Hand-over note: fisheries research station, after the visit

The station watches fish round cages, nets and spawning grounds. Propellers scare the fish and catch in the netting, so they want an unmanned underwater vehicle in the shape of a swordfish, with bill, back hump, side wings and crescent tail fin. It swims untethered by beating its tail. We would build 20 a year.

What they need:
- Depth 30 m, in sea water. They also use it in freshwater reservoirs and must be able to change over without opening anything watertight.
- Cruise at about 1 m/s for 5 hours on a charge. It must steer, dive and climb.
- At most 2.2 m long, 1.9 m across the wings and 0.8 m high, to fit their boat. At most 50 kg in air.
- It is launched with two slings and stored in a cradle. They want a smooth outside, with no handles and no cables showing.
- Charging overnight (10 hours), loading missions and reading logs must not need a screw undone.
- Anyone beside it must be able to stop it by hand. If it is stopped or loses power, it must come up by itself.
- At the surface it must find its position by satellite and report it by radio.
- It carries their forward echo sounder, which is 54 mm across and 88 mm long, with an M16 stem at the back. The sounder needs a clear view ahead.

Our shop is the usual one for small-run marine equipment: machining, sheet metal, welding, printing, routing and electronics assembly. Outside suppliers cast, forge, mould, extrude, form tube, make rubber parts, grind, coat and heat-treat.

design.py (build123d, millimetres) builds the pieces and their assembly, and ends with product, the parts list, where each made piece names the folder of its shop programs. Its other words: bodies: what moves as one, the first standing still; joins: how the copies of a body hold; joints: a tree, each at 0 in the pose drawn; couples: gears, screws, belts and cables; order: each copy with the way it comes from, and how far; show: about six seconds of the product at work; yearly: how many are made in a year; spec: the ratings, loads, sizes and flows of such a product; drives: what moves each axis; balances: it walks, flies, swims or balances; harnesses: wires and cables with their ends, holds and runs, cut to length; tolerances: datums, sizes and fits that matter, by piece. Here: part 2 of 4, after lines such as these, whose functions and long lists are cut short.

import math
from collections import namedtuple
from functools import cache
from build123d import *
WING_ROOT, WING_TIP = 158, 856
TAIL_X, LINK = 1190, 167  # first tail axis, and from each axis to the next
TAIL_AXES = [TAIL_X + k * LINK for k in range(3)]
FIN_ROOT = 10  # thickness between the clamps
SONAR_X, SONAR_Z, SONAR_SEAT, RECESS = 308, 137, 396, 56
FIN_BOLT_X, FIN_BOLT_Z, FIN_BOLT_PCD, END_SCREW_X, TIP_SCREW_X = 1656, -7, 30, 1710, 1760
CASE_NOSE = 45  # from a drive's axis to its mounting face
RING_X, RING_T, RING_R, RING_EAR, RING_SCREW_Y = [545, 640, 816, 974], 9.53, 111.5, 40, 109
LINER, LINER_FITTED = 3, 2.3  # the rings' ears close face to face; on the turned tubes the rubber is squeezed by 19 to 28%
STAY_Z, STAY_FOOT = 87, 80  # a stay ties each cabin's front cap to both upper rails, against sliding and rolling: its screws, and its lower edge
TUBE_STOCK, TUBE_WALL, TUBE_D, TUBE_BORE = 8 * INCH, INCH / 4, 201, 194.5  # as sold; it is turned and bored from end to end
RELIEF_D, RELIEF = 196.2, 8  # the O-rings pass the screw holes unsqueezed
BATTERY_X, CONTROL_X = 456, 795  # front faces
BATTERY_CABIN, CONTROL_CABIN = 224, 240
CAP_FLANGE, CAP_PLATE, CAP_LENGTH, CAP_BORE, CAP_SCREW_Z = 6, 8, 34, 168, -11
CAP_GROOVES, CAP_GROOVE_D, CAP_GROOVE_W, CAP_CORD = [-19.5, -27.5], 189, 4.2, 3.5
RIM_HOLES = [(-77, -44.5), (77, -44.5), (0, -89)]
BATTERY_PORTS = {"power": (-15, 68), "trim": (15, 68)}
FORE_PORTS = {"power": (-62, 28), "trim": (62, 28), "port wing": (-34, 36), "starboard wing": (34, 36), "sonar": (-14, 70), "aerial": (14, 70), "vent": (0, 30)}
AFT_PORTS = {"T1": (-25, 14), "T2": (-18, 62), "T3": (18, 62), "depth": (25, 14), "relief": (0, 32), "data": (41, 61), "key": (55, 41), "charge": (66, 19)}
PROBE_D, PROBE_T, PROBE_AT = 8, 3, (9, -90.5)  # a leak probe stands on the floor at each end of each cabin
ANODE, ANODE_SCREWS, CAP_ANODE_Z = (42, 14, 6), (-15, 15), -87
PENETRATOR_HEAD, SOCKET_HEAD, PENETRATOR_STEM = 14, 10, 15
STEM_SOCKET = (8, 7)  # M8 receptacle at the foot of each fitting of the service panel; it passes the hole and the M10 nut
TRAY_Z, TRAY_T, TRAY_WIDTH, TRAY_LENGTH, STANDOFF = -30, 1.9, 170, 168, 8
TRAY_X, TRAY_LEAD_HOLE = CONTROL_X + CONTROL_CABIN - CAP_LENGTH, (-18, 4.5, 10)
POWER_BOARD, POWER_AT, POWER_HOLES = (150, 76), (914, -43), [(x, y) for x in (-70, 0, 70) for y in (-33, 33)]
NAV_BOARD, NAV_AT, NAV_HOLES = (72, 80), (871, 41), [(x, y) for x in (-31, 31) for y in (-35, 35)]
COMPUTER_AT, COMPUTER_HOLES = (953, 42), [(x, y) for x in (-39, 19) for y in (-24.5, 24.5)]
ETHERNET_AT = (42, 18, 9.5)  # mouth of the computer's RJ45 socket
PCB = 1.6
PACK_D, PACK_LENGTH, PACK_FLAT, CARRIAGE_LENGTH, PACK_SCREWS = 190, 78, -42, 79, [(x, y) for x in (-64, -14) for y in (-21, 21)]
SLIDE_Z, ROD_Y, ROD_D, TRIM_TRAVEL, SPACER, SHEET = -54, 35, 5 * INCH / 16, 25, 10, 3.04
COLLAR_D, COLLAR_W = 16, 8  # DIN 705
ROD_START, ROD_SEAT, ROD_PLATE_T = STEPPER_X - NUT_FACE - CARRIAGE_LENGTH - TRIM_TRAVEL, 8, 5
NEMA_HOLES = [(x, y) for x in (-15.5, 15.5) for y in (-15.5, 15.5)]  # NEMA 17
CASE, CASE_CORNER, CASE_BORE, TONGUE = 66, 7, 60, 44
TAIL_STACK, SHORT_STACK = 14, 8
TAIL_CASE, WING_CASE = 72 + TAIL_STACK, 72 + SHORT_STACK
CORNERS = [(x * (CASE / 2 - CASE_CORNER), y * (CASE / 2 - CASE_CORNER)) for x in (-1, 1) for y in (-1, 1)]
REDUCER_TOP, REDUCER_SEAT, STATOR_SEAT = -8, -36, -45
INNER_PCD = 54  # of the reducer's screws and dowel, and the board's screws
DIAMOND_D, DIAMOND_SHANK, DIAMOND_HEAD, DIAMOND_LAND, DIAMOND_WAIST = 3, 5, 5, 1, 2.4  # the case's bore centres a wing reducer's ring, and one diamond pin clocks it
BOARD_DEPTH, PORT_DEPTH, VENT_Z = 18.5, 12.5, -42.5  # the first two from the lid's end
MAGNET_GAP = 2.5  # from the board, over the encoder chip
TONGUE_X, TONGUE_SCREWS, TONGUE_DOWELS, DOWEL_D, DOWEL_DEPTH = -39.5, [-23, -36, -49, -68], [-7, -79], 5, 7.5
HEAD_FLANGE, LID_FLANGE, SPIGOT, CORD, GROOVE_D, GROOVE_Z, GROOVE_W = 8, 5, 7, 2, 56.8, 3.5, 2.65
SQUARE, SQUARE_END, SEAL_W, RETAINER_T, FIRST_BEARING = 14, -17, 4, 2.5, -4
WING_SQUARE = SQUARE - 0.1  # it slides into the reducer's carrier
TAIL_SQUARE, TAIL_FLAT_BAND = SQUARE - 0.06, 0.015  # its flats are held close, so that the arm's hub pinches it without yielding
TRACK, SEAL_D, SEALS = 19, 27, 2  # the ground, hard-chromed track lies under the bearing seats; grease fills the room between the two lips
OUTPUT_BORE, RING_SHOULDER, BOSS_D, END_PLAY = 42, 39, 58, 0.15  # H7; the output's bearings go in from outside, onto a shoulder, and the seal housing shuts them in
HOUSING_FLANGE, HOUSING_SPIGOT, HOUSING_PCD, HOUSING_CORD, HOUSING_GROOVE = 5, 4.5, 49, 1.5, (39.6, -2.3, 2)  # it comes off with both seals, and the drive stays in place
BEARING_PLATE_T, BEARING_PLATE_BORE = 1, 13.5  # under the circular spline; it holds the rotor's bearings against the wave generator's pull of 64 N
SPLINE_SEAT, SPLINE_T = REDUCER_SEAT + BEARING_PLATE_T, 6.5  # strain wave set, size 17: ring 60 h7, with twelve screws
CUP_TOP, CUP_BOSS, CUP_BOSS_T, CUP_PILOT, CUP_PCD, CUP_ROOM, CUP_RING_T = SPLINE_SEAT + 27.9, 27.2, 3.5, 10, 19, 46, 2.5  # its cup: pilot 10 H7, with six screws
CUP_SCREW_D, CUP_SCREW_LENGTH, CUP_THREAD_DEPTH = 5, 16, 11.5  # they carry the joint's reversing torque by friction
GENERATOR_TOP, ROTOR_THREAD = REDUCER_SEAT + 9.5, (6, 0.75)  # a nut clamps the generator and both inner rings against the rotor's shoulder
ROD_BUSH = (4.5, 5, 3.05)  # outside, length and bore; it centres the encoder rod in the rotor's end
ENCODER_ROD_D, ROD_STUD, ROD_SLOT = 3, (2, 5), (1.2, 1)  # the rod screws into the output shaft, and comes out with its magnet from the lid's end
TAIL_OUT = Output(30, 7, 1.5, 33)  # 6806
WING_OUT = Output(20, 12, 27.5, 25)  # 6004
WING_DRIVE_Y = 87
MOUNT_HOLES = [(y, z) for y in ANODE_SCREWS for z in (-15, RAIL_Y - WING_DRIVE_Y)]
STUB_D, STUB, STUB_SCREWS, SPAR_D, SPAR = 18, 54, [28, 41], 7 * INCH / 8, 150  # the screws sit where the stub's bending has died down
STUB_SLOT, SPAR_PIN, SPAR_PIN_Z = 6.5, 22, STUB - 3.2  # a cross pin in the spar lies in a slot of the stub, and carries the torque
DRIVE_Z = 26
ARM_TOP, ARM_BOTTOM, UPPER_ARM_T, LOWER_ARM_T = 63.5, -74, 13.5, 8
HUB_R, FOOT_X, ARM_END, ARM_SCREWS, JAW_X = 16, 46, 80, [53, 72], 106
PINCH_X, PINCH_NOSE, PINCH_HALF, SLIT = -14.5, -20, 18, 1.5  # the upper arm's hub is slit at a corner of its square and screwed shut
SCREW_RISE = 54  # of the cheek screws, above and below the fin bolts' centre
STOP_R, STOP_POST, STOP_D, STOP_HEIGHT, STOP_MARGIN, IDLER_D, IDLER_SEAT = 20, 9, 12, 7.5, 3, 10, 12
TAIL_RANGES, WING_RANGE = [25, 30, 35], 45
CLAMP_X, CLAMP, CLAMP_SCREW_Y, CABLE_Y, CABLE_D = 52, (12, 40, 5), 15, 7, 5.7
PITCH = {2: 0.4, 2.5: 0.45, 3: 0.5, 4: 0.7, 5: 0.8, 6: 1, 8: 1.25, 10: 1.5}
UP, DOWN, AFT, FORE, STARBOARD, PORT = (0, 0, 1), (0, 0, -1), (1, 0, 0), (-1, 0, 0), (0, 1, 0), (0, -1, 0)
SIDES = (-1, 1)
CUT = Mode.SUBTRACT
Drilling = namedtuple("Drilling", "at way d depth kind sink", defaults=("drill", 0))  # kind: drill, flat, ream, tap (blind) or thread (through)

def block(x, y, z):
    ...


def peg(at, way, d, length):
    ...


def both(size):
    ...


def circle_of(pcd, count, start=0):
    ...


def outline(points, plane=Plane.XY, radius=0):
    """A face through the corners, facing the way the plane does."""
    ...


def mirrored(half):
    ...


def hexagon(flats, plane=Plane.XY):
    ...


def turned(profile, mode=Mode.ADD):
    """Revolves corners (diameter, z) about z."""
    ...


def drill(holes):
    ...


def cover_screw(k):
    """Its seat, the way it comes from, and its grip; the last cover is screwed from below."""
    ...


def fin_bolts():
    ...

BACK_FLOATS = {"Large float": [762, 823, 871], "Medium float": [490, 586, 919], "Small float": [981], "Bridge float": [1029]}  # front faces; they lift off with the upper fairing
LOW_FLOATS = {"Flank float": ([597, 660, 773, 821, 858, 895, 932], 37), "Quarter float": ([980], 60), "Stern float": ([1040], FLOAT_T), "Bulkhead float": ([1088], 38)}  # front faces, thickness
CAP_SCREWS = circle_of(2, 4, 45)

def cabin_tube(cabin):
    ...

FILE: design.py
def make_pressure_tube():
    return cabin_tube(CONTROL_CABIN)


def make_battery_tube():
    return cabin_tube(BATTERY_CABIN)


CAP_SPIGOT, CAP_STEP = TUBE_BORE - 0.12, RELIEF_D - 0.2  # H8/f7 and H8/e8
CAP_OUTSIDE = [(CAP_SPIGOT - 1.5, -CAP_LENGTH), (CAP_SPIGOT, 2 - CAP_LENGTH), (CAP_SPIGOT, -CAP_FLANGE - RELIEF), (CAP_STEP, -CAP_FLANGE - RELIEF),
               (CAP_STEP, -CAP_FLANGE), (TUBE_D, -CAP_FLANGE), (TUBE_D, -1), (TUBE_D - 2, 0)]
CAP_INSIDE = [(CAP_BORE + 1, -CAP_LENGTH), (CAP_BORE, 0.5 - CAP_LENGTH), (CAP_BORE, -CAP_PLATE), (0, -CAP_PLATE)]


def groove(d, z, width, to):
    turned([(d, z - width / 2), (d, z + width / 2), (to, z + width / 2), (to, z - width / 2)], CUT)


def cap_holes(ports, way):
    """way: 1 for a cap that faces aft."""
    return ([Drilling((way * y, z, 0), DOWN, 10.2, CAP_PLATE) for y, z in ports.values()] + [Drilling((x, y, -CAP_LENGTH), UP, 4, 10, "tap") for x, y in RIM_HOLES if way > 0]
            + [Drilling((x * CAP_STEP / 2, y * CAP_STEP / 2, CAP_SCREW_Z), (-x, -y, 0), 4, 8.6, "tap") for x, y in CAP_SCREWS])


CAP_FACE_HOLES = [Drilling((x, z, 0), DOWN, 5, 12, "tap") for x in ANODE_SCREWS for z in (CAP_ANODE_Z, STAY_Z)]
BATTERY_CAP_HOLES = cap_holes(BATTERY_PORTS, 1) + CAP_FACE_HOLES + [Drilling((s * ROD_Y, SLIDE_Z, -CAP_PLATE), UP, ROD_SEAT, 4, "flat", 9) for s in SIDES]
FORE_CAP_HOLES, AFT_CAP_HOLES = cap_holes(FORE_PORTS, -1) + CAP_FACE_HOLES, cap_holes(AFT_PORTS, 1)


def end_cap(holes):
    with BuildPart() as cap:
        turned([*CAP_OUTSIDE, (0, 0), *CAP_INSIDE[::-1]])
        for z in CAP_GROOVES:
            groove(CAP_GROOVE_D, z, CAP_GROOVE_W, 200)
        drill(holes)
    return cap.part


def make_battery_cap():
    return end_cap(BATTERY_CAP_HOLES)


def make_fore_control_cap():
    return end_cap(FORE_CAP_HOLES)


def make_aft_control_cap():
    return end_cap(AFT_CAP_HOLES)


TRAY_BEND = 2.5
TRAY_FLANGE = mirrored([(TRAY_WIDTH / 2, TRAY_Z), (TRAY_WIDTH / 2, -43), (79, -53), (12, -95)])
TRAY_HOLES = [(at[0] + x - TRAY_X, at[1] + y, d) for at, holes, d in ((POWER_AT, POWER_HOLES, 3.4), (NAV_AT, NAV_HOLES, 3.4), (COMPUTER_AT, COMPUTER_HOLES, 2.9)) for x, y in holes]
TRAY_HOLES += [TRAY_LEAD_HOLE]


def make_electronics_tray():
    bend = TRAY_BEND + TRAY_T
    with BuildPart() as tray:
        with BuildSketch(Plane.XZ) as section:
            Polygon((-TRAY_LENGTH, TRAY_Z), (-TRAY_LENGTH, TRAY_Z - TRAY_T), (-TRAY_T, TRAY_Z - TRAY_T), (-TRAY_T, -100), (0, -100), (0, TRAY_Z), align=None)
            fillet(section.vertices().sort_by_distance((0, TRAY_Z))[0], bend)
            fillet(section.vertices().sort_by_distance((-TRAY_T, TRAY_Z - TRAY_T))[0], TRAY_BEND)
        extrude(amount=TRAY_WIDTH / 2, both=True)
        extrude(outline(TRAY_FLANGE, Plane.YZ), -TRAY_LENGTH, mode=Mode.INTERSECT)
        drill([Drilling((x, y, TRAY_Z), DOWN, d, TRAY_T) for x, y, d in TRAY_HOLES] + [Drilling((0, y, z), FORE, 4.5, TRAY_T) for y, z in RIM_HOLES])
    return tray.part


ROD_SEATS = [Drilling((s * ROD_Y, SLIDE_Z, SHEET), DOWN, ROD_SEAT, SHEET + 1, "ream") for s in SIDES]


def make_motor_plate():
    with BuildPart() as plate:
        extrude(outline(mirrored([(84, -28), (84, -46), (76, -55), (30, -80)]), radius=3), SHEET)
        spots = [(0, SLIDE_Z, 22.3)] + [(x, SLIDE_Z + y, 3.4) for x, y in NEMA_HOLES] + [(x, y, 4.5) for x, y in RIM_HOLES[:2]]
        drill([Drilling((x, y, 0), UP, d, SHEET) for x, y, d in spots] + ROD_SEATS)
    return plate.part


def make_rod_plate():
    """It ties the rods' front ends and rides in the tube's bore, so that the front cap has nothing to find."""
    with BuildPart() as plate:
        with BuildSketch():
            Circle(TUBE_BORE / 2 - 0.25)
            with Locations((0, 22)):
                Circle(62, mode=CUT)
            with Locations((-PROBE_AT[0], -TUBE_BORE / 2)):
                Circle(6, mode=CUT)  # lets a leak through to the probe
        extrude(amount=ROD_PLATE_T)
        drill([Drilling((s * ROD_Y, SLIDE_Z, 0), UP, 4.5, ROD_PLATE_T) for s in SIDES])
    return plate.part


CARRIAGE_WIDTH, CARRIAGE_LOW = 90, -67
CARRIAGE_HOLES = ([Drilling((x, s * ROD_Y, SLIDE_Z), way, 8.2, 24) for s in SIDES for x, way in ((0, FORE), (-CARRIAGE_LENGTH, AFT))] + [Drilling((0, 0, SLIDE_Z), FORE, 10.4, CARRIAGE_LENGTH)]
                  + [Drilling((0, y, SLIDE_Z + z), FORE, 3, 10, "tap") for y, z in circle_of(16, 4, 45)] + [Drilling((x, y, CARRIAGE_LOW), UP, 4.5, PACK_FLAT - CARRIAGE_LOW) for x, y in PACK_SCREWS])


def make_battery_carriage():
    with BuildPart() as carriage:
        with BuildSketch(Plane.XY.offset(CARRIAGE_LOW)):
            with Locations((-CARRIAGE_LENGTH / 2, 0)):
                RectangleRounded(CARRIAGE_LENGTH, CARRIAGE_WIDTH, 2)
                with GridLocations(1, CARRIAGE_WIDTH, 1, 2):
                    RectangleRounded(CARRIAGE_LENGTH - 40, 34, 7, mode=CUT)  # each rod runs in two short lugs
        extrude(amount=PACK_FLAT - CARRIAGE_LOW)
        drill(CARRIAGE_HOLES)
    return carriage.part


ROD_LENGTH = round(BATTERY_X + BATTERY_CABIN - CAP_PLATE + 3.5 - ROD_START, 1)
ROD_THREAD = Drilling((0, 0, 0), UP, 4, 9, "tap")


def round_bar(d, length, bore=0):
    with BuildPart() as bar:
        turned([(bore, 0), (d, 0), (d, length), (bore, length)])
    return bar.part


def make_guide_rod():
    with BuildPart() as rod:
        add(round_bar(ROD_D, ROD_LENGTH))
        drill([ROD_THREAD])
    return rod.part


def bare_board(size, holes):
    with BuildPart() as board:
        with BuildSketch():
            Rectangle(*size)
            with Locations(*holes):
                Circle(1.6, mode=CUT)
        extrude(amount=PCB)
    return board.part


def make_power_board():
    return bare_board(POWER_BOARD, POWER_HOLES)


def make_navigation_board():
    return bare_board(NAV_BOARD, NAV_HOLES)


# ---- Sealed drives

INNER_SCREWS, REDUCER_PIN_HOLES, SPLINE_SCREWS, CUP_SCREWS = circle_of(INNER_PCD, 4, 45), circle_of(INNER_PCD, 3), circle_of(INNER_PCD, 12, 15), circle_of(CUP_PCD, 6)
REDUCER_DOWEL = (*REDUCER_PIN_HOLES[0], REDUCER_SEAT)
DRIVER_D, DRIVER_FLATS = 59.4, (-18.5, 18.5)  # the motor's leads pass the two flats


def make_driver_board():
    with BuildPart() as board:
        with BuildSketch():
            Circle(DRIVER_D / 2)
            with GridLocations(1, DRIVER_D, 1, 2):
                RectangleRounded(20, DRIVER_D - 2 * DRIVER_FLATS[1], 2, mode=CUT)
            with Locations(*INNER_SCREWS):
                Circle(1.1, mode=CUT)
        extrude(amount=PCB)
    return board.part


def case_outline(z=0):
    return outline(mirrored([(CASE / 2, y) for y in both(CASE)]), Plane.XY.offset(z), CASE_CORNER)


HUB_D, HUB_END, WEB_END, ROTOR_BEARING, STATOR_BORE, WINDING_ROOM = 21, -47.5, -40, 16, 50.05, 48


def case_holes(length):
    holes = [Drilling((x, y, z), way, 4, 9.5, "tap") for x, y in CORNERS for z, way in ((0, DOWN), (-length, UP))]
    holes += [Drilling((x, y, REDUCER_SEAT), DOWN, 3, 7.5, "tap") for x, y in (SPLINE_SCREWS if length == TAIL_CASE else INNER_SCREWS)]
    holes += [Drilling(REDUCER_DOWEL, DOWN, DIAMOND_D, DIAMOND_SHANK + 0.5, "ream")] if length == WING_CASE else []
    holes += [Drilling((x, y, BOARD_DEPTH - length), UP, 2, 4.5, "tap") for x, y in INNER_SCREWS]
    holes += [Drilling((-CASE_NOSE, 0, PORT_DEPTH - length), AFT, 10, 16, "thread"), Drilling((-CASE_NOSE, 0, VENT_Z), AFT, 5, 8, "tap"), Drilling((-CASE_NOSE, 0, VENT_Z), AFT, 3, 22)]
    foot = -1 if length == TAIL_CASE else 1
    holes += [Drilling((foot * CASE_NOSE, y, z), (-foot, 0, 0), 5, 13, "tap") for y, z in MOUNT_HOLES]
    holes += [Drilling((TONGUE_X, s * TONGUE / 2, z), (0, -s, 0), DOWEL_D, DOWEL_DEPTH, "ream") for s in SIDES for z in TONGUE_DOWELS if foot < 0]
    return holes + [Drilling((TONGUE_X, s * TONGUE / 2, z), (0, -s, 0), 4, 8.5, "tap") for s in SIDES for z in TONGUE_SCREWS if foot < 0]


def drive_case(length):
    with BuildPart() as case:
        extrude(case_outline(), -length)
        add(block((-CASE_NOSE, 0 if length == TAIL_CASE else CASE_NOSE), both(TONGUE), (-length, 0)))
        turned([(0, 0), (CASE_BORE + 1.6, 0), (CASE_BORE, -0.8), (CASE_BORE, REDUCER_SEAT), (ROTOR_BEARING, REDUCER_SEAT), (ROTOR_BEARING, REDUCER_SEAT - 10), (13, REDUCER_SEAT - 10),
                (13, HUB_END), (HUB_D, HUB_END), (HUB_D, WEB_END), (WINDING_ROOM, WEB_END), (WINDING_ROOM, STATOR_SEAT), (STATOR_BORE, STATOR_SEAT), (STATOR_BORE, BOARD_DEPTH - length),
                (CASE_BORE, BOARD_DEPTH - length), (CASE_BORE, 0.8 - length), (CASE_BORE + 1.6, -length), (0, -length)], CUT)
        drill(case_holes(length))
    return case.part


def make_tail_drive_case():
    return drive_case(TAIL_CASE)


def make_wing_drive_case():
    return drive_case(WING_CASE)


SPIGOT_D, HEAD_SPIGOT_D = CASE_BORE - 0.06, CASE_BORE - 0.01  # H8/f7 at the lid; H6/h5 at the head, in the bore that also centres the reducer's ring


def retainer_z(out):
    return FIRST_BEARING + 2 * out.width + out.gap


def boss_z(out):
    return retainer_z(out) + RETAINER_T + HOUSING_SPIGOT


def head_profiles(out):
    """Outside from the spigot's end, outside from the boss, and the bores from the boss."""
    top = boss_z(out)
    spigot = [(HEAD_SPIGOT_D - 1, -SPIGOT), (HEAD_SPIGOT_D, 1 - SPIGOT), (HEAD_SPIGOT_D, 0), (88, 0)]
    boss = [(BOSS_D - 1, top), (BOSS_D, top - 0.5), (BOSS_D, HEAD_FLANGE), (88, HEAD_FLANGE)]
    bores = [(OUTPUT_BORE + 1, top), (OUTPUT_BORE, top - 1), (OUTPUT_BORE, FIRST_BEARING), (RING_SHOULDER, FIRST_BEARING), (RING_SHOULDER, 1 - SPIGOT), (CUP_ROOM, 1 - SPIGOT), (CUP_ROOM + 2, -SPIGOT)]
    return spigot, boss, bores


HEAD_HOLES = [Drilling((x, y, 0), UP, 4.5, HEAD_FLANGE) for x, y in CORNERS]
HOUSING_SCREWS = circle_of(HOUSING_PCD, 4, 45)


def boss_holes(out):
    return [Drilling((x, y, boss_z(out)), DOWN, 3, 8, "tap") for x, y in HOUSING_SCREWS]


def drive_head(out):
    spigot, boss, bores = head_profiles(out)
    with BuildPart() as head:
        turned(spigot + boss[::-1] + bores)
        extrude(case_outline(), 100, both=True, mode=Mode.INTERSECT)
        groove(GROOVE_D, -GROOVE_Z, GROOVE_W, CASE_BORE + 1)
        drill(HEAD_HOLES + boss_holes(out))
    return head.part


def make_tail_drive_head():
    return drive_head(TAIL_OUT)


def make_wing_drive_head():
    return drive_head(WING_OUT)


LID_OUTSIDE = [(SPIGOT_D - 1, SPIGOT), (SPIGOT_D, SPIGOT - 1), (SPIGOT_D, 0), (88, 0), (88, -LID_FLANGE)]
LID_INSIDE = [(52, SPIGOT), (52, 2), (0, 2)]
WING_LID_HOLES = [Drilling((x, y, -LID_FLANGE), UP, 4.5, LID_FLANGE, sink=9) for x, y in CORNERS]
TAIL_LID_HOLES = WING_LID_HOLES + [Drilling((0, 0, -LID_FLANGE), UP, IDLER_SEAT, 5.5, "ream")]


def drive_lid(holes):
    with BuildPart() as lid:
        turned([*LID_OUTSIDE, (0, -LID_FLANGE), *LID_INSIDE[::-1]])
        extrude(case_outline(), 20, both=True, mode=Mode.INTERSECT)
        groove(GROOVE_D, GROOVE_Z, GROOVE_W, CASE_BORE + 1)
        if holes is TAIL_LID_HOLES:
            add(peg((STOP_R, 0, -LID_FLANGE), DOWN, STOP_POST, STOP_HEIGHT))
        drill(holes)
    return lid.part


def make_tail_drive_lid():
    return drive_lid(TAIL_LID_HOLES)


def make_wing_drive_lid():
    return drive_lid(WING_LID_HOLES)


HOUSING_OUTSIDE = [(OUTPUT_BORE - 0.64, -HOUSING_SPIGOT), (OUTPUT_BORE - 0.04, 0.3 - HOUSING_SPIGOT), (OUTPUT_BORE - 0.04, 0), (BOSS_D, 0), (BOSS_D, HOUSING_FLANGE)]  # H7/f7
HOUSING_INSIDE = [(d, z - HOUSING_SPIGOT) for d, z in [(SEAL_D + 0.6, 0), (SEAL_D, 0.6), (SEAL_D, SEALS * SEAL_W), (TRACK + 1, SEALS * SEAL_W)]] + [(TRACK + 1, HOUSING_FLANGE)]
HOUSING_HOLES = ([Drilling((x, y, HOUSING_FLANGE), DOWN, 3.4, HOUSING_FLANGE, sink=6.8) for x, y in HOUSING_SCREWS]
                 + [Drilling((x, y, HOUSING_FLANGE), DOWN, 3, HOUSING_FLANGE, "thread") for x, y in circle_of(HOUSING_PCD, 2)])  # two of its screws jack it off here


def make_seal_housing():
    with BuildPart() as housing:
        turned(HOUSING_OUTSIDE + HOUSING_INSIDE[::-1])
        groove(*HOUSING_GROOVE, OUTPUT_BORE + 1)
        drill(HOUSING_HOLES)
    return housing.part


RETAINER_OUTSIDE = [(OUTPUT_BORE - 0.7, 0), (OUTPUT_BORE - 0.1, 0.3), (OUTPUT_BORE - 0.1, RETAINER_T - END_PLAY)]
RETAINER_INSIDE = [(RING_SHOULDER, 0), (RING_SHOULDER, 0.9), (TRACK + 3, 0.9), (TRACK + 3, RETAINER_T - END_PLAY)]


def make_seal_retainer():
    """It lies loose on the outer bearing's outer ring, and backs the seals against the water."""
    with BuildPart() as ring:
        turned(RETAINER_OUTSIDE + RETAINER_INSIDE[::-1])
    return ring.part


SPACER_D = OUTPUT_BORE - 0.1


def make_tail_bearing_spacer():
    """As long as the shaft's collar within 0.02, so that the water's push on the seals passes through the outer rings to the head's shoulder."""
    return round_bar(SPACER_D, TAIL_OUT.gap, RING_SHOULDER)


def make_wing_bearing_spacer():
    return round_bar(SPACER_D, WING_OUT.gap, RING_SHOULDER)


def make_rotor_bearing_plate():
    with BuildPart() as plate:
        add(round_bar(CASE_BORE - 0.2, BEARING_PLATE_T, BEARING_PLATE_BORE))
        drill([Drilling((x, y, 0), UP, 3.3, BEARING_PLATE_T) for x, y in SPLINE_SCREWS])
    return plate.part


CUP_RING_OUTSIDE, CUP_RING_BORE = [(CUP_BOSS - 1, CUP_RING_T), (CUP_BOSS - 0.2, CUP_RING_T - 0.4), (CUP_BOSS - 0.2, 0)], CUP_PILOT + 0.2
CUP_RING_HOLES = [Drilling((x, y, CUP_RING_T), DOWN, CUP_SCREW_D + 0.3, CUP_RING_T) for x, y in CUP_SCREWS]


def make_cup_clamp_ring():
    """It spreads the screws' force over the flexspline's boss, and its edge stays off the diaphragm."""
    with BuildPart() as ring:
        turned([(CUP_RING_BORE, CUP_RING_T), *CUP_RING_OUTSIDE, (CUP_RING_BORE, 0)])
        drill(CUP_RING_HOLES)
    return ring.part


def journals(out):
    """From the inner bearing's seat over the collar to the seal track; the seats are k5."""
    seat, low, top = out.shaft + 0.01, FIRST_BEARING + out.width, retainer_z(out)
    step = [(out.shaft - 0.5, top)] if out.shaft > TRACK + 1 else []
    return [(seat, FIRST_BEARING - 1), (seat, low), (out.collar, low), (out.collar, low + out.gap), (seat, low + out.gap), (seat, top - 0.5), *step, (TRACK + 0.5, top), (TRACK, top + 1.5)]


ARM_SEAT, SHAFT_TOP, WING_SEAT = ARM_TOP - UPPER_ARM_T - DRIVE_Z, ARM_TOP - DRIVE_Z, WING_ROOT - WING_DRIVE_Y
PILOT_D, PILOT_END = CUP_PILOT - 0.01, CUP_TOP - 5.5  # g6
TAIL_SHAFT = [(PILOT_D - 1, PILOT_END), (PILOT_D, PILOT_END + 0.5), (PILOT_D, CUP_TOP), (CUP_BOSS, CUP_TOP), *journals(TAIL_OUT), (TRACK, ARM_SEAT - 1),
              (18.6, ARM_SEAT), (18.6, SHAFT_TOP - 0.5), (17.6, SHAFT_TOP)]
WING_SHAFT = [(17.5, SQUARE_END), (18.5, SQUARE_END + 0.5), (18.5, REDUCER_TOP), *journals(WING_OUT), (TRACK, WING_SEAT - 2),
              (STUB_D - 0.04, WING_SEAT), (STUB_D - 0.04, WING_SEAT + STUB - 0.5), (STUB_D - 1, WING_SEAT + STUB)]
TAIL_ROD_SOCKET, WING_ROD_SOCKET = (Drilling((0, 0, z), UP, ROD_STUD[0], ROD_STUD[1] + 1, "tap") for z in (PILOT_END, SQUARE_END))
CUP_THREADS = [Drilling((x, y, CUP_TOP), UP, CUP_SCREW_D, CUP_THREAD_DEPTH, "tap") for x, y in CUP_SCREWS]
STUB_HOLES = [Drilling((STUB_D / 2, 0, WING_SEAT + z), FORE, 5, STUB_D, "thread") for z in STUB_SCREWS]
STUB_SLOT_W = DOWEL_D + 0.03
TAIL_SHAFT_TOLERANCES = {"datums": [((TAIL_OUT.shaft + TAIL_OUT.collar) / 4, 0, FIRST_BEARING + TAIL_OUT.width), (TAIL_OUT.shaft / 2, 0, 0)],  # the collar's face and the inner bearing seat
                         "features": [{"at": (x, y, (ARM_SEAT + SHAFT_TOP) / 2), "place": TAIL_FLAT_BAND} for x, y in circle_of(TAIL_SQUARE, 4, 45)]}


def square_end(flats, z, turn=0):
    add(Rot(0, 0, turn) * block(both(30), both(30), z).cut(block(both(flats), both(flats), z)), mode=CUT)


def make_tail_shaft():
    with BuildPart() as shaft:
        turned([(0, PILOT_END), *TAIL_SHAFT, (0, SHAFT_TOP)])
        square_end(TAIL_SQUARE, (ARM_SEAT, SHAFT_TOP), 45)
        drill([TAIL_ROD_SOCKET, *CUP_THREADS])
    return shaft.part


def make_wing_shaft():
    top = WING_SEAT + STUB
    with BuildPart() as shaft:
        turned([(0, SQUARE_END), *WING_SHAFT, (0, top)])
        square_end(WING_SQUARE, (SQUARE_END, REDUCER_TOP))
        add(block(both(STUB_SLOT_W), both(30), (top - STUB_SLOT, top)), mode=CUT)
        drill([WING_ROD_SOCKET, *STUB_HOLES])
    return shaft.part


ROTOR_BORE, SUN_BORE, SUN_FLAT = 4, 7, 3  # the flat counts from the axis
ROTOR_TOP, GEAR_SEAT_END = GENERATOR_TOP + 4, GENERATOR_TOP - 1.5
ROTOR_NECK = [(ROTOR_BORE, GEAR_SEAT_END - 4), (3.4, GEAR_SEAT_END - 3.8), (3.4, ROTOR_TOP)]  # the bore narrows under the thread
ROTOR_RELIEF = (5, GEAR_SEAT_END + 0.65, 1.3)


def rotor_profile(stack):
    end, thread = STATOR_SEAT - stack - 2, ROTOR_THREAD[0]
    return [(thread - 1, ROTOR_TOP), (thread, ROTOR_TOP - 0.5), (thread, GEAR_SEAT_END), (SUN_BORE - 0.02, GEAR_SEAT_END - 0.5), (SUN_BORE - 0.02, REDUCER_SEAT - 0.2),
            (8, REDUCER_SEAT - 0.8), (8, REDUCER_SEAT - 10), (10, REDUCER_SEAT - 10),
            (10, HUB_END - 1), (25, HUB_END - 1), (25.96, HUB_END - 1.5), (25.96, end), (28, end), (28, end - 1)]


def rotor_shaft(stack):
    profile = rotor_profile(stack)
    with BuildPart() as shaft:
        turned([*profile, (ROTOR_BORE, profile[-1][1]), *ROTOR_NECK])
        groove(*ROTOR_RELIEF, SUN_BORE)
        drill([Drilling((0, 0, profile[-1][1]), UP, *ROD_BUSH[:2])])
        add(block((SUN_FLAT - 0.02, SUN_BORE), both(SUN_BORE), (REDUCER_SEAT + 0.5, GEAR_SEAT_END)), mode=CUT)
    return shaft.part


def make_long_rotor_shaft():
    return rotor_shaft(TAIL_STACK)


def make_short_rotor_shaft():
    return rotor_shaft(SHORT_STACK)


ROD_RELIEF = (1.5, 0.65, 1.3)


def rod_profile(socket, case):
    """From the stud's tip to the magnet's end; the shoulder lies on z = 0."""
    d, length = ROD_STUD
    return [(d - 0.5, length), (d, length - 0.25), (d, 0), (ENCODER_ROD_D, 0), (ENCODER_ROD_D, BOARD_DEPTH - case + MAGNET_GAP - socket.at[2])]


def encoder_rod(socket, case):
    profile = rod_profile(socket, case)
    end = profile[-1][1]
    with BuildPart() as rod:
        turned([(0, ROD_STUD[1]), *profile, (0, end)])
        groove(*ROD_RELIEF, ENCODER_ROD_D)
        add(block(both(2 * ENCODER_ROD_D), both(ROD_SLOT[0]), (end, end + ROD_SLOT[1])), mode=CUT)
    return rod.part


def make_tail_encoder_rod():
    return encoder_rod(TAIL_ROD_SOCKET, TAIL_CASE)


def make_wing_encoder_rod():
    return encoder_rod(WING_ROD_SOCKET, WING_CASE)


IDLER_PIN = [(IDLER_D - 1, -8), (IDLER_D - 0.05, -7.5), (IDLER_D - 0.05, 0.1), (IDLER_SEAT + 0.04, 0.1), (IDLER_SEAT + 0.04, 5), (IDLER_SEAT - 0.5, 5.5)]  # the bush's flange traps its shoulder


def make_idler_pin():
    with BuildPart() as pin:
        turned([(0, IDLER_PIN[0][1]), *IDLER_PIN, (0, IDLER_PIN[-1][1])])
    return pin.part


# ---- Tail links

def arm_plan(z):
    with BuildSketch(Plane.XY.offset(z)) as plan:
        Circle(HUB_R)
        edge = [(0, HUB_R), (4, HUB_R), (14, TONGUE / 2), (ARM_END, TONGUE / 2)]
        Polygon(*((x, -y) for x, y in edge), *edge[::-1], align=None)
        fillet(plan.vertices().filter_by(lambda v: abs(v.X - 4) < 0.1), 8)
    return plan.sketch


def arm_side_holes(way):
    return [Drilling((x, s * TONGUE / 2, FIN_BOLT_Z + way * SCREW_RISE), (0, -s, 0), 4, *((10, "thread") if way > 0 and x > 60 else (8.5, "tap"))) for x in ARM_SCREWS for s in SIDES]


ARM_DOWEL = (sum(ARM_SCREWS) / 2, FIN_BOLT_Z + SCREW_RISE)
PINCH_Z = ARM_TOP - UPPER_ARM_T / 2
UPPER_ARM_HOLES = (arm_side_holes(1) + [Drilling((CLAMP_X, s * CLAMP_SCREW_Y, ARM_TOP), DOWN, 3, 7.5, "tap") for s in SIDES] + [Drilling((CLAMP_X, 0, ARM_TOP), DOWN, 5, 10, "tap")]
                   + [Drilling((ARM_DOWEL[0], s * TONGUE / 2, ARM_DOWEL[1]), (0, -s, 0), DOWEL_D, 12, "ream") for s in SIDES]
                   + [Drilling((PINCH_X, PINCH_HALF, PINCH_Z), PORT, 5.5, PINCH_HALF), Drilling((PINCH_X, -PINCH_HALF, PINCH_Z), STARBOARD, 5, PINCH_HALF, "thread")])
ARM_SQUARE = circle_of(SQUARE * math.sqrt(2), 4)

UPPER_FOOT, LOWER_FOOT = FIN_BOLT_Z + SCREW_RISE - 6, FIN_BOLT_Z - SCREW_RISE + 6


def lower_arm_holes(k):
    cover = [Drilling((CLAMP_X, 0, ARM_BOTTOM), UP, 5, 10, "tap")] if cover_screw(k)[1] == DOWN else []
    return arm_side_holes(-1) + [Drilling((0, 0, ARM_BOTTOM + LOWER_ARM_T), DOWN, IDLER_D + 2, LOWER_ARM_T, "ream")] + cover


def upper_arm_blank():
    edge = [(PINCH_NOSE, PINCH_HALF), (6, PINCH_HALF), (20, TONGUE / 2), (ARM_END, TONGUE / 2)]
    with BuildPart() as arm:
        with BuildSketch(Plane.XY.offset(ARM_TOP)) as plan:
            Polygon(*((x, -y) for x, y in edge), *edge[::-1], align=None)
            fillet(plan.vertices().group_by(Axis.X)[1], 8)
            fillet(plan.vertices().group_by(Axis.X)[0], 1)
        extrude(amount=-UPPER_ARM_T)
        add(block((FOOT_X, ARM_END), both(TONGUE), (UPPER_FOOT, ARM_TOP)))
        with BuildSketch(Plane.XY.offset(ARM_TOP)):
            with Locations((ARM_END, 0)):
                RectangleRounded(2 * (ARM_END - CLAMP_X) - CLAMP[0], 24, 5)  # cable way
        extrude(amount=-30, mode=CUT)
    return arm.part


def make_upper_arm():
    with BuildPart() as arm:
        add(upper_arm_blank())
        extrude(outline(ARM_SQUARE, Plane.XY.offset(ARM_TOP)), -UPPER_ARM_T, mode=CUT)
        add(block((PINCH_NOSE, 0), both(SLIT), (UPPER_FOOT, ARM_TOP)), mode=CUT)
        drill(UPPER_ARM_HOLES)
    return arm.part


def lower_arm(k):
    sweep = TAIL_RANGES[k] + STOP_MARGIN
    with BuildPart() as arm:
        extrude(arm_plan(ARM_BOTTOM), LOWER_ARM_T)
        add(block((FOOT_X, ARM_END), both(TONGUE), (ARM_BOTTOM, LOWER_FOOT)))
        with BuildSketch(Plane.XY.offset(ARM_BOTTOM)):
            SlotArc(Edge.make_three_point_arc(*(circle_of(2 * STOP_R, 1, a)[0] for a in (-sweep, 0, sweep))), STOP_D + 0.6)
        extrude(amount=LOWER_ARM_T, mode=CUT)
        drill(lower_arm_holes(k))
    return arm.part


def make_first_lower_arm():
    return lower_arm(0)


def make_second_lower_arm():
    return lower_arm(1)


def make_third_lower_arm():
    return lower_arm(2)


CHEEK_FRONT = 43
ARM_SPOTS = [(x, FIN_BOLT_Z + way * SCREW_RISE) for x in ARM_SCREWS for way in SIDES]
TONGUE_SPOTS = [(LINK + TONGUE_X, DRIVE_Z + z) for z in TONGUE_SCREWS]
CHEEK_HOLE_AT, CHEEK_SLOT_AT = ((LINK + TONGUE_X, DRIVE_Z + z) for z in TONGUE_DOWELS)
CHEEK_SLOT = (DOWEL_D + 1.5, DOWEL_D + 0.03)  # the case's upper dowel places the cheek; the lower one squares it, in a slot that points at the upper
CHEEK_DOWELS = [Drilling((x, z, SHEET), DOWN, DOWEL_D, SHEET + 1, "ream") for x, z in (ARM_DOWEL, CHEEK_HOLE_AT)]


def make_link_cheek():
    rear = LINK - CASE / 2 - 0.5
    with BuildPart() as cheek:
        extrude(outline([(CHEEK_FRONT, ARM_BOTTOM + 2), (ARM_END + 15, ARM_BOTTOM + 2), (rear, -62), (rear, 30), (ARM_END + 15, ARM_TOP - 1), (CHEEK_FRONT, ARM_TOP - 1)], radius=4), SHEET)
        drill([Drilling((x, z, 0), UP, 4.5, SHEET) for x, z in ARM_SPOTS + TONGUE_SPOTS] + CHEEK_DOWELS)
        with BuildSketch():
            with Locations(CHEEK_SLOT_AT):
                SlotOverall(*CHEEK_SLOT, rotation=90)
        extrude(amount=SHEET, mode=CUT)
    return cheek.part


CLAMP_FACE = TONGUE / 2 + SHEET
FIN_CLAMP_HOLES = ([Drilling((x, z - FIN_BOLT_Z, TONGUE / 2), UP, 4.5, SHEET) for x, z in ARM_SPOTS]
                   + [Drilling((ARM_DOWEL[0], s * SCREW_RISE, TONGUE / 2), UP, DOWEL_D, SHEET, "ream") for s in SIDES]  # it fits either side
                   + [Drilling((x - TAIL_AXES[2], z - FIN_BOLT_Z, FIN_ROOT / 2), UP, 5.5, CLAMP_FACE - FIN_ROOT / 2) for x, z in fin_bolts()]
                   + [Drilling((END_SCREW_X - TAIL_AXES[2], 0, FIN_ROOT / 2), UP, 5, CLAMP_FACE - FIN_ROOT / 2, "thread")])


def make_fin_clamp():
    """The last link's cheek, with a jaw for the fin."""
    end, rise = END_SCREW_X - TAIL_AXES[2] + 10, SCREW_RISE + 8
    edge = [(CHEEK_FRONT, rise), (ARM_END + 8, rise), (ARM_END + 16, 26), (end, 26)]
    with BuildPart() as clamp:
        extrude(outline(edge + [(x, -z) for x, z in edge[::-1]], Plane.XY.offset(FIN_ROOT / 2), 7), CLAMP_FACE - FIN_ROOT / 2)
        add(block((0, JAW_X), both(200), (0, TONGUE / 2)), mode=CUT)
        drill(FIN_CLAMP_HOLES)
    return clamp.part


def make_cable_clamp():
    """One of two like jaws; it squeezes two cables."""
    with BuildPart() as jaw:
        with BuildSketch():
            RectangleRounded(*CLAMP[:2], 2)
        extrude(amount=CLAMP[2])
        drill([Drilling((-CLAMP[0], s * CABLE_Y, 0), AFT, CABLE_D - 0.4, 2 * CLAMP[0]) for s in SIDES])
        drill([Drilling((0, 0, 0), UP, 5.5, CLAMP[2])] + [Drilling((0, s * CLAMP_SCREW_Y, CLAMP[2]), DOWN, 3.4, CLAMP[2], sink=6.8) for s in SIDES])
    return jaw.part


# ---- Bought parts

HEADS = {"ISO4762": {2: 3.8, 2.5: 4.5, 3: 5.5, 4: 7, 5: 8.5, 6: 10}, "ISO7380": {3: 5.7, 4: 7.6, 5: 9.5}}
KEYS = {2: 1.5, 2.5: 2, 3: 2.5, 4: 3, 5: 4, 6: 5}


def make_screw(standard, d, length):
    shank = [(0, -length), (0.78 * d, -length), (d, 0.11 * d - length)]
    key = KEYS[d] if standard == "ISO4762" else (d + 1) / 2
    with BuildPart() as screw:
        if standard == "ISO10642":
            top = 0
            turned(shank + [(d, -0.62 * d), (2.24 * d, 0), (0, 0)])
        elif standard == "ISO7380":
            head, top = HEADS[standard][d], 0.55 * d
            turned(shank + [(d, 0), (head, 0), (head, 0.15 * top), (0.85 * head, 0.55 * top), (0.5 * head, top), (0, top)])
        else:
            head, top = HEADS[standard][d], d
            turned(shank + [(d, 0), (head, 0), (head, 0.9 * d), (0.9 * head, d), (0, d)])
        extrude(hexagon(key, Plane.XY.offset(top)), -0.42 * d, mode=CUT)
    return screw.part


def make_nut(d, flats, height):
    with BuildPart() as nut:
        extrude(hexagon(flats), height)
        Hole(d / 2)
    return nut.part


def make_lock_nut(d, flats, height, top):
    with BuildPart() as nut:
        extrude(hexagon(flats), height)
        turned([(0, height), (0.94 * flats, height), (0.8 * flats, top), (0, top)])
        Hole(d / 2)
    return nut.part


def make_stop_collar():
    with BuildPart() as collar:
        add(round_bar(COLLAR_D, COLLAR_W, 8))
        drill([Drilling((0, 0, COLLAR_W / 2), AFT, 4, COLLAR_D)])
    return collar.part


def make_standoff(d, flats):
    with BuildPart() as standoff:
        add(peg((0, 0, 0), UP, 1.18 * flats, STANDOFF))
        chamfer(standoff.edges().filter_by(GeomType.CIRCLE), 0.08 * flats)
        extrude(hexagon(flats, Plane.XY.rotated((0, 0, 30))), STANDOFF, mode=Mode.INTERSECT)
        Hole(d / 2)
    return standoff.part


def make_insert(d, length):
    return round_bar(d + 1, -length, d)


def make_o_ring(bore, cord):
    with BuildPart() as ring:
        with BuildSketch(Plane.XZ):
            with BuildLine():
                for start in range(0, 360, 90):
                    CenterArc(((bore + cord) / 2, 0), cord / 2, start, 90)
            make_face()
        revolve(axis=Axis.Z)
    return ring.part


def make_bearing_ring(bore, outside, width, inner):
    split = bore + 0.32 * (outside - bore)
    return round_bar(split, width, bore) if inner else round_bar(outside, width, split + 0.2)


def make_shaft_seal():
    d, o = TRACK, SEAL_D
    with BuildPart() as seal:  # the open side faces the water
        turned([(d + 1, 0), (o, 0), (o, SEAL_W), (o - 2, SEAL_W), (o - 2, 1.5), (d + 3, 1.5), (d + 2, SEAL_W - 0.5), (d, SEAL_W - 0.5), (d, 2.2)])
    return seal.part


def make_dowel(length):
    with BuildPart() as pin:
        turned([(0, 0), (DOWEL_D - 1, 0), (DOWEL_D, 0.5), (DOWEL_D, length - 0.5), (DOWEL_D - 1, length), (0, length)])
    return pin.part


def make_diamond_pin():
    """The shank lies under z = 0; the head is relieved along x, and bears on two lands."""
    head = DIAMOND_D - 0.01
    shoulder = math.sqrt(head ** 2 - DIAMOND_LAND ** 2) / 2
    point = shoulder * DIAMOND_WAIST / (DIAMOND_WAIST - DIAMOND_LAND)
    with BuildPart() as pin:
        turned([(0, -DIAMOND_SHANK), (DIAMOND_D - 0.6, -DIAMOND_SHANK), (DIAMOND_D, 0.3 - DIAMOND_SHANK), (DIAMOND_D, 0), (head, 0), (head, DIAMOND_HEAD - 0.5), (head - 1, DIAMOND_HEAD), (0, DIAMOND_HEAD)])
        with BuildSketch():
            Circle(DIAMOND_D)
            Polygon(*mirrored([(0, -point), (DIAMOND_WAIST / 2, 0), (0, point)]), align=None, mode=CUT)
        extrude(amount=DIAMOND_HEAD, mode=CUT)
    return pin.part


def make_ring_liner():
    with BuildPart() as strip:
        with BuildSketch():
            Circle(TUBE_D / 2 + LINER_FITTED)
            Circle(TUBE_D / 2 + LINER_FITTED - LINER, mode=CUT)
            with Locations((0, 4)):
                Rectangle(300, 150, align=(Align.CENTER, Align.MIN), mode=Mode.INTERSECT)
        extrude(amount=RING_T)
    return strip.part


def make_bar_anode():
    with BuildPart() as anode:
        with BuildSketch():
            RectangleRounded(*ANODE[:2], 4)
        extrude(amount=ANODE[2])
        drill([Drilling((x, 0, 0), UP, 5.5, ANODE[2]) for x in ANODE_SCREWS])
    return anode.part


def make_idler_bush():
    with BuildPart() as bush:
        turned([(IDLER_D, 1), (18, 1), (18, 0), (IDLER_D + 2, 0), (IDLER_D + 2, -6), (IDLER_D, -6)])
    return bush.part


def make_motor_stack(stack):
    with BuildPart() as iron:
        turned([(35, 0), (50, 0), (50, stack), (35, stack)])
        with PolarLocations(17.5, 18):
            Box(2.4, 1.2, 2 * stack, mode=CUT)
    return iron.part


WINDING, WINDING_R, LEAD_LENGTH, HALL_PADS = 4, 21.1, 15, 2.5
LEAD_ANGLES = [170, 190, 210]


def make_motor_windings(stack):
    with BuildPart() as coils:
        for z, way in ((0, -1), (stack, 1)):
            turned([(37.6, z), (46.8, z), (46.8, z + 2.8 * way), (44.4, z + WINDING * way), (40, z + WINDING * way), (37.6, z + 2.8 * way)])
            with Locations((0, 0, z + WINDING * way)), PolarLocations(WINDING_R, 18):
                Box(6.6, 0.83, 6, mode=CUT)  # between the coils
    return coils.part


def make_motor_leads(stack):
    """The stiff start of the three phase leads, and the Hall sensors on their board."""
    top = stack + WINDING
    with BuildPart() as leads:
        turned([(35.8, top), (46.2, top), (46.2, top + 1.2), (35.8, top + 1.2)])
        add(block((-30, 0), both(60), both(60)), mode=CUT)
        add([Rot(0, 0, 12 * k) * block((17.65, 18.65), both(2.8), (stack + 0.2, top + 1)) for k in (-1, 0, 1)])
        with Locations((WINDING_R, 0, top + HALL_PADS / 2)), GridLocations(1, 1.4, 1, 5):
            Box(1.2, 1.2, HALL_PADS)
        add([peg((*circle_of(2 * WINDING_R, 1, a)[0], top), UP, 1.4, LEAD_LENGTH) for a in LEAD_ANGLES])
    return leads.part


def make_motor_rotor(stack):
    with BuildPart() as rotor:
        turned([(26, -2), (33.8, -2), (33.8, stack + 2), (26, stack + 2)])
        with PolarLocations(16.9, 20):
            Box(4.3, 0.5, 3 * stack, mode=CUT)
    return rotor.part


def make_reducer_ring():
    with BuildPart() as ring:
        turned([(13.5, REDUCER_SEAT), (CASE_BORE - 1, REDUCER_SEAT), (CASE_BORE - 0.04, REDUCER_SEAT + 0.5), (CASE_BORE - 0.04, REDUCER_TOP - 3), (48, REDUCER_TOP - 3), (48, REDUCER_TOP),
                (41, REDUCER_TOP), (41, REDUCER_TOP - 2), (46, REDUCER_TOP - 2), (46, REDUCER_SEAT + 2), (13.5, REDUCER_SEAT + 2)])
        drill([Drilling((x, y, REDUCER_SEAT), UP, 3.4, 26) for x, y in INNER_SCREWS] + [Drilling((x, y, REDUCER_SEAT), UP, 3.03, 5.5) for x, y in REDUCER_PIN_HOLES])
    return ring.part


def make_reducer_carrier():
    """The output hub with the planets of all stages; teeth aren't drawn."""
    stages, pitch = 3, 5
    with BuildPart() as carrier:
        turned([(0, SQUARE_END - 1), (40.6, SQUARE_END - 1), (40.6, REDUCER_TOP - 0.3), (0, REDUCER_TOP - 0.3)])
        add([peg((x, y, SQUARE_END), DOWN, 6, 16.9) for x, y in circle_of(28, 3)])
        add([peg((x, y, SQUARE_END - 2 - k * pitch), DOWN, 17.7, pitch - 1) for x, y in circle_of(28, 3) for k in range(stages)])
        add(block(both(SQUARE), both(SQUARE), (SQUARE_END - 1, 0)), mode=CUT)
    return carrier.part


def make_reducer_sun():
    with BuildPart() as sun:
        turned([(SUN_BORE, REDUCER_SEAT), (10, REDUCER_SEAT), (10, SQUARE_END - 2), (4, SQUARE_END - 2), (4, ROTOR_TOP + 0.5), (SUN_BORE, ROTOR_TOP + 0.5)])
        add(block((SUN_FLAT, 4), both(4.4), (REDUCER_SEAT + 1, REDUCER_SEAT + 9)))
    return sun.part


def make_circular_spline():
    top = SPLINE_SEAT + SPLINE_T
    with BuildPart() as ring:
        turned([(44, SPLINE_SEAT), (CASE_BORE - 1, SPLINE_SEAT), (CASE_BORE - 0.02, SPLINE_SEAT + 0.5), (CASE_BORE - 0.02, top), (44, top)])
        drill([Drilling((x, y, SPLINE_SEAT), UP, 3.5, SPLINE_T) for x, y in SPLINE_SCREWS])
    return ring.part


def make_flexspline():
    """A thin cup with the output boss in its floor; teeth aren't drawn."""
    boss, floor, rim = CUP_TOP - CUP_BOSS_T, CUP_TOP - 0.3, SPLINE_SEAT + 0.5
    with BuildPart() as cup:
        turned([(CUP_PILOT + 1, CUP_TOP), (CUP_PILOT, CUP_TOP - 0.5), (CUP_PILOT, boss), (CUP_BOSS, boss), (CUP_BOSS, floor - 0.5), (42.6, floor - 0.5), (42.6, rim), (43.8, rim), (43.8, floor),
                (CUP_BOSS, floor), (CUP_BOSS, CUP_TOP)])
        drill([Drilling((x, y, CUP_TOP), DOWN, CUP_SCREW_D + 0.5, CUP_BOSS_T) for x, y in CUP_SCREWS])
    return cup.part


def make_wave_generator():
    low, high = SPLINE_SEAT + 0.8, SPLINE_SEAT + 7
    with BuildPart() as cam:
        turned([(SUN_BORE, REDUCER_SEAT), (10, REDUCER_SEAT), (10, low), (42.4, low), (42.4, high), (18, high), (18, GENERATOR_TOP), (SUN_BORE, GENERATOR_TOP)])
        add(block((SUN_FLAT, 4), both(4.4), (REDUCER_SEAT + 1, GEAR_SEAT_END)))
    return cam.part


def make_bulkhead_fitting(d, height, mouth=0):
    """An M10 body with an O-ring under its hexagon: penetrator, plug, sensor, switch or socket."""
    with BuildPart() as fitting:
        turned([(0, -PENETRATOR_STEM), (9, -PENETRATOR_STEM), (10, 0.5 - PENETRATOR_STEM), (10, 1), (d, 1), (d, height - 1), (d - 2, height), (0, height)])
        extrude(hexagon(16), 6)
        if mouth:
            turned([(0.6 * mouth, 1), (mouth, 1), (mouth, height), (0.6 * mouth, height)], CUT)
    return fitting.part


def make_panel_fitting(d, height):
    """Switch or socket of the service panel: it has no cable of its own, and a moulded one is plugged on after the nut."""
    with BuildPart() as fitting:
        add(make_bulkhead_fitting(d, height))
        add(peg((0, 0, -PENETRATOR_STEM), DOWN, *STEM_SOCKET))
        drill([Drilling((0, 0, -PENETRATOR_STEM - 1), DOWN, 0.7 * STEM_SOCKET[0], STEM_SOCKET[1])])
    return fitting.part


def make_vent_plug():
    with BuildPart() as plug:
        turned([(0, -6), (5, -6), (5, 0), (9, 0), (9, 3), (0, 3)])
        extrude(hexagon(3, Plane.XY.offset(3)), -2.5, mode=CUT)
    return plug.part


def make_echo_sounder():
    length = SONAR_SEAT - SONAR_X
    with BuildPart() as sounder:
        turned([(0, -14), (16, -14), (16, 0), (54, 0), (54, 4), (41, 4), (46, length - 1), (44, length), (43, length), (43, length - 1), (0, length - 1)])
        add(block((0, 23), both(54), (0, 4)))  # the flange's square shoulders
    return sounder.part


def make_aerial():
    with BuildPart() as aerial:
        turned([(0, -7), (5, -7), (5, 0), (26, 0), (26, 40), (0, 40)])
        fillet(aerial.edges().sort_by(Axis.Z)[-1], 10)
    return aerial.part


def make_battery_pack():
    with BuildPart() as pack:
        add(peg((0, 0, 0), FORE, PACK_D, PACK_LENGTH))
        fillet(pack.edges().filter_by(GeomType.CIRCLE), 3)
        add(block(both(300), both(300), (-100, PACK_FLAT)), mode=CUT)
        drill([Drilling((x, y, PACK_FLAT), UP, 4, 7) for x, y in PACK_SCREWS])
    return pack.part


NEMA, STEPPER_LENGTH, STEPPER_IRON, STEPPER_SOCKET_Z = 42.3, 34, (-25, -8), -28.6
NUT_SOLD = 57  # where the nut sits on its screw as sold


def make_trim_motor_caps():
    with BuildPart() as caps:
        add([block(both(NEMA), both(NEMA), z) for z in ((STEPPER_IRON[1], 0), (-STEPPER_LENGTH, STEPPER_IRON[0]))])
        chamfer(caps.edges().filter_by(Axis.Z), 4.5)
        add(peg((0, 0, 0), UP, 22, 2))
        drill([Drilling((0, 0, 2), DOWN, 8.2, 9)] + [h for x, y in NEMA_HOLES for h in (Drilling((x, y, 0), DOWN, 3, 4.5), Drilling((x, y, -STEPPER_LENGTH), UP, 5.65, 1.2))])
        with Locations((0, -NEMA / 2, STEPPER_SOCKET_Z)):
            Box(16, 12, 5, mode=CUT)  # JST PH 6
        add([peg((2 * k - 5, 0.75 - NEMA / 2, STEPPER_SOCKET_Z), STARBOARD, 0.6, 5.5) for k in range(6)])
    return caps.part


def make_trim_motor_stator():
    with BuildPart() as stator:
        add(block(both(NEMA), both(NEMA), STEPPER_IRON))
        chamfer(stator.edges().filter_by(Axis.Z), 4.5)
    return stator.part


def make_trim_screw():
    with BuildPart() as screw:
        turned([(0, -6.8), (8, -6.8), (8, 99.2), (6.4, 100), (0, 100)])
    return screw.part


def make_trim_nut():
    with BuildPart() as nut:
        turned([(d, NUT_SOLD + z) for d, z in [(8.1, -13.5), (10.2, -13.5), (10.2, -3.5), (22, -3.5), (22, 0), (10.2, 0), (10.2, 1.5), (8.1, 1.5)]])
        drill([Drilling((x, y, NUT_SOLD), DOWN, 3.5, 3.5) for x, y in circle_of(16, 4)])
    return nut.part


def make_computer():
    with BuildPart() as computer:
        with BuildSketch():
            RectangleRounded(85, 56, 3)
            with Locations(*COMPUTER_HOLES):
                Circle(1.35, mode=CUT)
        extrude(amount=PCB)
        add([block((25, 42), (y - 7, y + 7), (PCB, 17)) for y in (-18, 0, 18)] + [block((-35, 15), (22, 27), (PCB, 4)), block((-20, -5), (-4, 11), (PCB, 4))])
        with Locations(ETHERNET_AT):
            Box(28, 11.9, 8.4, mode=CUT)
    return computer.part


# ---- Pieces

ALUMINIUM, SHEET_ALUMINIUM, STAINLESS = "aluminium 6061-T6", "aluminium 5052-H32", "stainless steel 316"
YELLOW, BLACK, BLUE = "#c6c22e paint", "#141416 anodised aluminium", "#1b2a78 anodised aluminium"
MADE = [
    ("ASA", YELLOW, ["Nose fairing", "Upper fairing fore", "Upper fairing aft", "Lower fairing fore", "Lower fairing aft", "Stern fairing",
                     "First tail cover", "Second tail cover", "Third tail cover", "Port tail end", "Starboard tail end"]),
    ("ASA", "black plastic", ["Cable clamp", "Aerial mast"]),
    ("PC", YELLOW, ["Bill"]),
    ("ABS", YELLOW, ["Port wing", "Starboard wing"]),
    ("acetal (POM)", "#131f66 plastic", ["Caudal fin"]),
    ("acetal (POM)", "white plastic", ["Battery carriage"]),
    ("ABS", "white plastic", ["Rod plate"]),
    ("foam", "#e08a2c plastic", [*BACK_FLOATS, *LOW_FLOATS]),
    ("foam", "#c6c22e plastic", ["Transom float", "First band core", "Second band core", "First wedge core", "Second wedge core", "Tail end core"]),
    ("foam", "black plastic", ["Link float"]),
    (ALUMINIUM, BLACK, ["Root disc", "Tail drive case", "Wing drive case", "Tail drive head", "Wing drive head", "Seal housing", "Tail drive lid", "Wing drive lid", "Tail bulkhead", "Fin clamp",
                        "First lower arm", "Second lower arm", "Third lower arm", "Battery cap", "Fore control cap", "Aft control cap"]),
    (ALUMINIUM, BLUE, ["Upper arm"]),
    (ALUMINIUM, "anodised aluminium", ["Upper rail", "Lower rail", "Upper ring frame", "Lower ring frame", "Cabin stay", "Cross beam", "Bow frame", "Stern bridge", "Stern lug", "Pressure tube", "Battery tube"]),
    (ALUMINIUM, "aluminium", ["Seal retainer", "Tail bearing spacer", "Wing bearing spacer"]),
    (SHEET_ALUMINIUM, BLACK, ["Link cheek", "Service panel"]),
    (SHEET_ALUMINIUM, "aluminium", ["Electronics tray", "Motor plate"]),
    (STAINLESS, "stainless steel", ["Tail shaft", "Idler pin", "Guide rod", "Trim weight"]),
    ("stainless steel 2205", "stainless steel", ["Wing shaft", "Wing spar"]),  # duplex: a lift near a wing's tip would bend 316
    ("stainless steel 303", "stainless steel", ["Long rotor shaft", "Short rotor shaft", "Cup clamp ring"]),
    ("stainless steel 430", "stainless steel", ["Rotor bearing plate"]),
    ("brass C360", "brass", ["Tail encoder rod", "Wing encoder rod"]),
    ("FR4", "green", ["Driver board", "Power board", "Navigation board"]),
]
PIECES = {name: {"folder": name.lower().replace(" ", "_"), "material": material, "finish": finish} for material, finish, names in MADE for name in names}


def buy(name, sold_as, material=None, finish=None, grams=None, **more):
    PIECES[name] = {key: value for key, value in dict(bought=sold_as, material=material, finish=finish, grams=grams, **more).items() if value}


def thread(male, d, start, end, pitch=None):
    return {"male": male, "d": d, "pitch": pitch or PITCH[d], "from": start, "to": end}


for motor in ("Long", "Short"):
    PIECES[f"{motor} rotor shaft"]["threads"] = [thread(True, ROTOR_THREAD[0], (0, 0, GENERATOR_TOP), (0, 0, ROTOR_TOP), ROTOR_THREAD[1])]
for kind, rod_socket in (("Tail", TAIL_ROD_SOCKET), ("Wing", WING_ROD_SOCKET)):
    PIECES[f"{kind} encoder rod"]["threads"] = [thread(True, ROD_STUD[0], (0, 0, ROD_RELIEF[2]), (0, 0, ROD_STUD[1]))]
    PIECES[f"{kind} shaft"]["threads"] = [thread(False, rod_socket.d, rod_socket.at, (0, 0, rod_socket.at[2] + rod_socket.depth))]
for ring, grams in (("inner", 11.6), ("outer", 13.4)):
    buy(f"Bearing 688 {ring} ring", "BEARING 688")
    buy(f"Bearing 6004 {ring} ring", "BEARING 6004")
    buy(f"Bearing 6806 {ring} ring", "thin section bearing 30 x 42 x 7, radial, 2.9 kN", "bearing steel", "ground steel", grams)
MOTOR_MATERIALS = ("laminated silicon steel", "copper, potted", "steel ring with neodymium magnets", "copper wire in ptfe, glass-epoxy board")
for kind, sold_as, masses in (("Long", "50 x 14, bore 26, 0.42 N m", (69.3, 43, 48.8, 1.94)), ("Short", "50 x 8, bore 26, 0.25 N m", (39.6, 43, 32.5, 1.94))):
    for part, material, finish, grams in zip(("stack", "windings", "rotor", "leads"), MOTOR_MATERIALS, ("steel", "copper", "nickel", "green"), masses):
        buy(f"{kind} motor {part}", f"frameless torque motor {sold_as}, Hall sensors", material, finish, grams)
for part, grams in (("Circular spline", 62), ("Flexspline", 30), ("Wave generator", 62)):
    buy(part, "strain wave reducer set, size 17, 60 x 28, cup with pilot 10 and six holes 5.5, solid generator, 80 to 1, 27 N m, peak 54 N m", "alloy steel", "bright steel", grams)
for part, grams in (("ring", 190), ("carrier", 140), ("sun", 8)):
    buy(f"Wing reducer {part}", "planetary reducer set 60 x 28, three stages, 216 to 1, 10 N m, peak 20 N m", "alloy steel", "grey steel" if part == "ring" else "bright steel", grams)
buy("Shaft seal", f"spring-loaded PTFE rotary shaft seal {TRACK} x {SEAL_D} x {SEAL_W}, 10 bar", "PTFE", "black plastic", 2)
buy("Generator nut", "ISO4035 M6x0.75", STAINLESS, "stainless steel")
buy("Housing O-ring", "ORING 39x1.5")
buy("Rod bush", "plain bush 3 x 4.5 x 5, plastic", "plastic", "dark grey plastic", 0.1)
buy("Ring liner", f"self-adhesive EPDM strip 9.5 x {LINER}, 40 Shore A", "rubber EPDM", "black rubber", 10)
buy("Drive O-ring", "ORING 56x2")
buy("Cabin O-ring", "ORING 188x3.5")
buy("Encoder magnet", "diametric ring magnet 6 x 3 x 2.5", "neodymium", "nickel", 0.4)
buy("Idler bush", "flanged plain bush 10 x 12 x 7, flange 18, plastic", "plastic", "dark grey plastic", 0.5)
buy("Stop sleeve", "polyurethane buffer sleeve 9 x 12 x 7, 95 Shore A", "polyurethane", "black rubber", 0.4)
buy("Vent plug", "sealing screw M5 with O-ring", STAINLESS, "stainless steel", 2, threads=[thread(True, 5, (0, 0, 0), (0, 0, -6))])
for name, sold_as, finish, grams in (("Penetrator", "potted cable penetrator M10 with O-ring and leads", BLACK, 9),
                                     ("Bulkhead socket", "micro underwater bulkhead socket M10 with O-ring and leads, 4 pins, keyed, 6 A, 30 bar", BLACK, 10),
                                     ("Trim socket", "underwater bulkhead socket M10 with O-ring and leads, 8 pins, keyed, 2 A, 30 bar", BLACK, 14),
                                     ("Power socket", "underwater bulkhead socket M10 with O-ring and leads, keyed, 20 A, 30 bar", BLACK, 14),
                                     ("Cabin vent plug", "vacuum test plug M10 with O-ring", "#2050b0 anodised aluminium", 8),
                                     ("Relief valve", "pressure relief valve M10, 0.7 bar", "#b02020 anodised aluminium", 12),
                                     ("Depth sensor", "pressure sensor M10, 30 bar, I2C, 3.3 V", "#b02020 anodised aluminium", 12),
                                     ("Key switch", "potted underwater key switch M10 with a pull-off magnet key on a lanyard and an underwater receptacle in its stem, 48 V 4 A", "#b02020 anodised aluminium", 20),
                                     ("Charge socket", "wet-mate feed-through socket M10 with dummy plug on a lanyard and an underwater receptacle in its stem, 2 pins, 6 A", "black rubber", 27),
                                     ("Data socket", "wet-mate Ethernet feed-through socket M10 with dummy plug on a lanyard and an underwater receptacle in its stem, 4 pins", "black rubber", 27)):
    buy(name, sold_as, ALUMINIUM, finish, grams, threads=[thread(True, 10, (0, 0, 0), (0, 0, -PENETRATOR_STEM))])
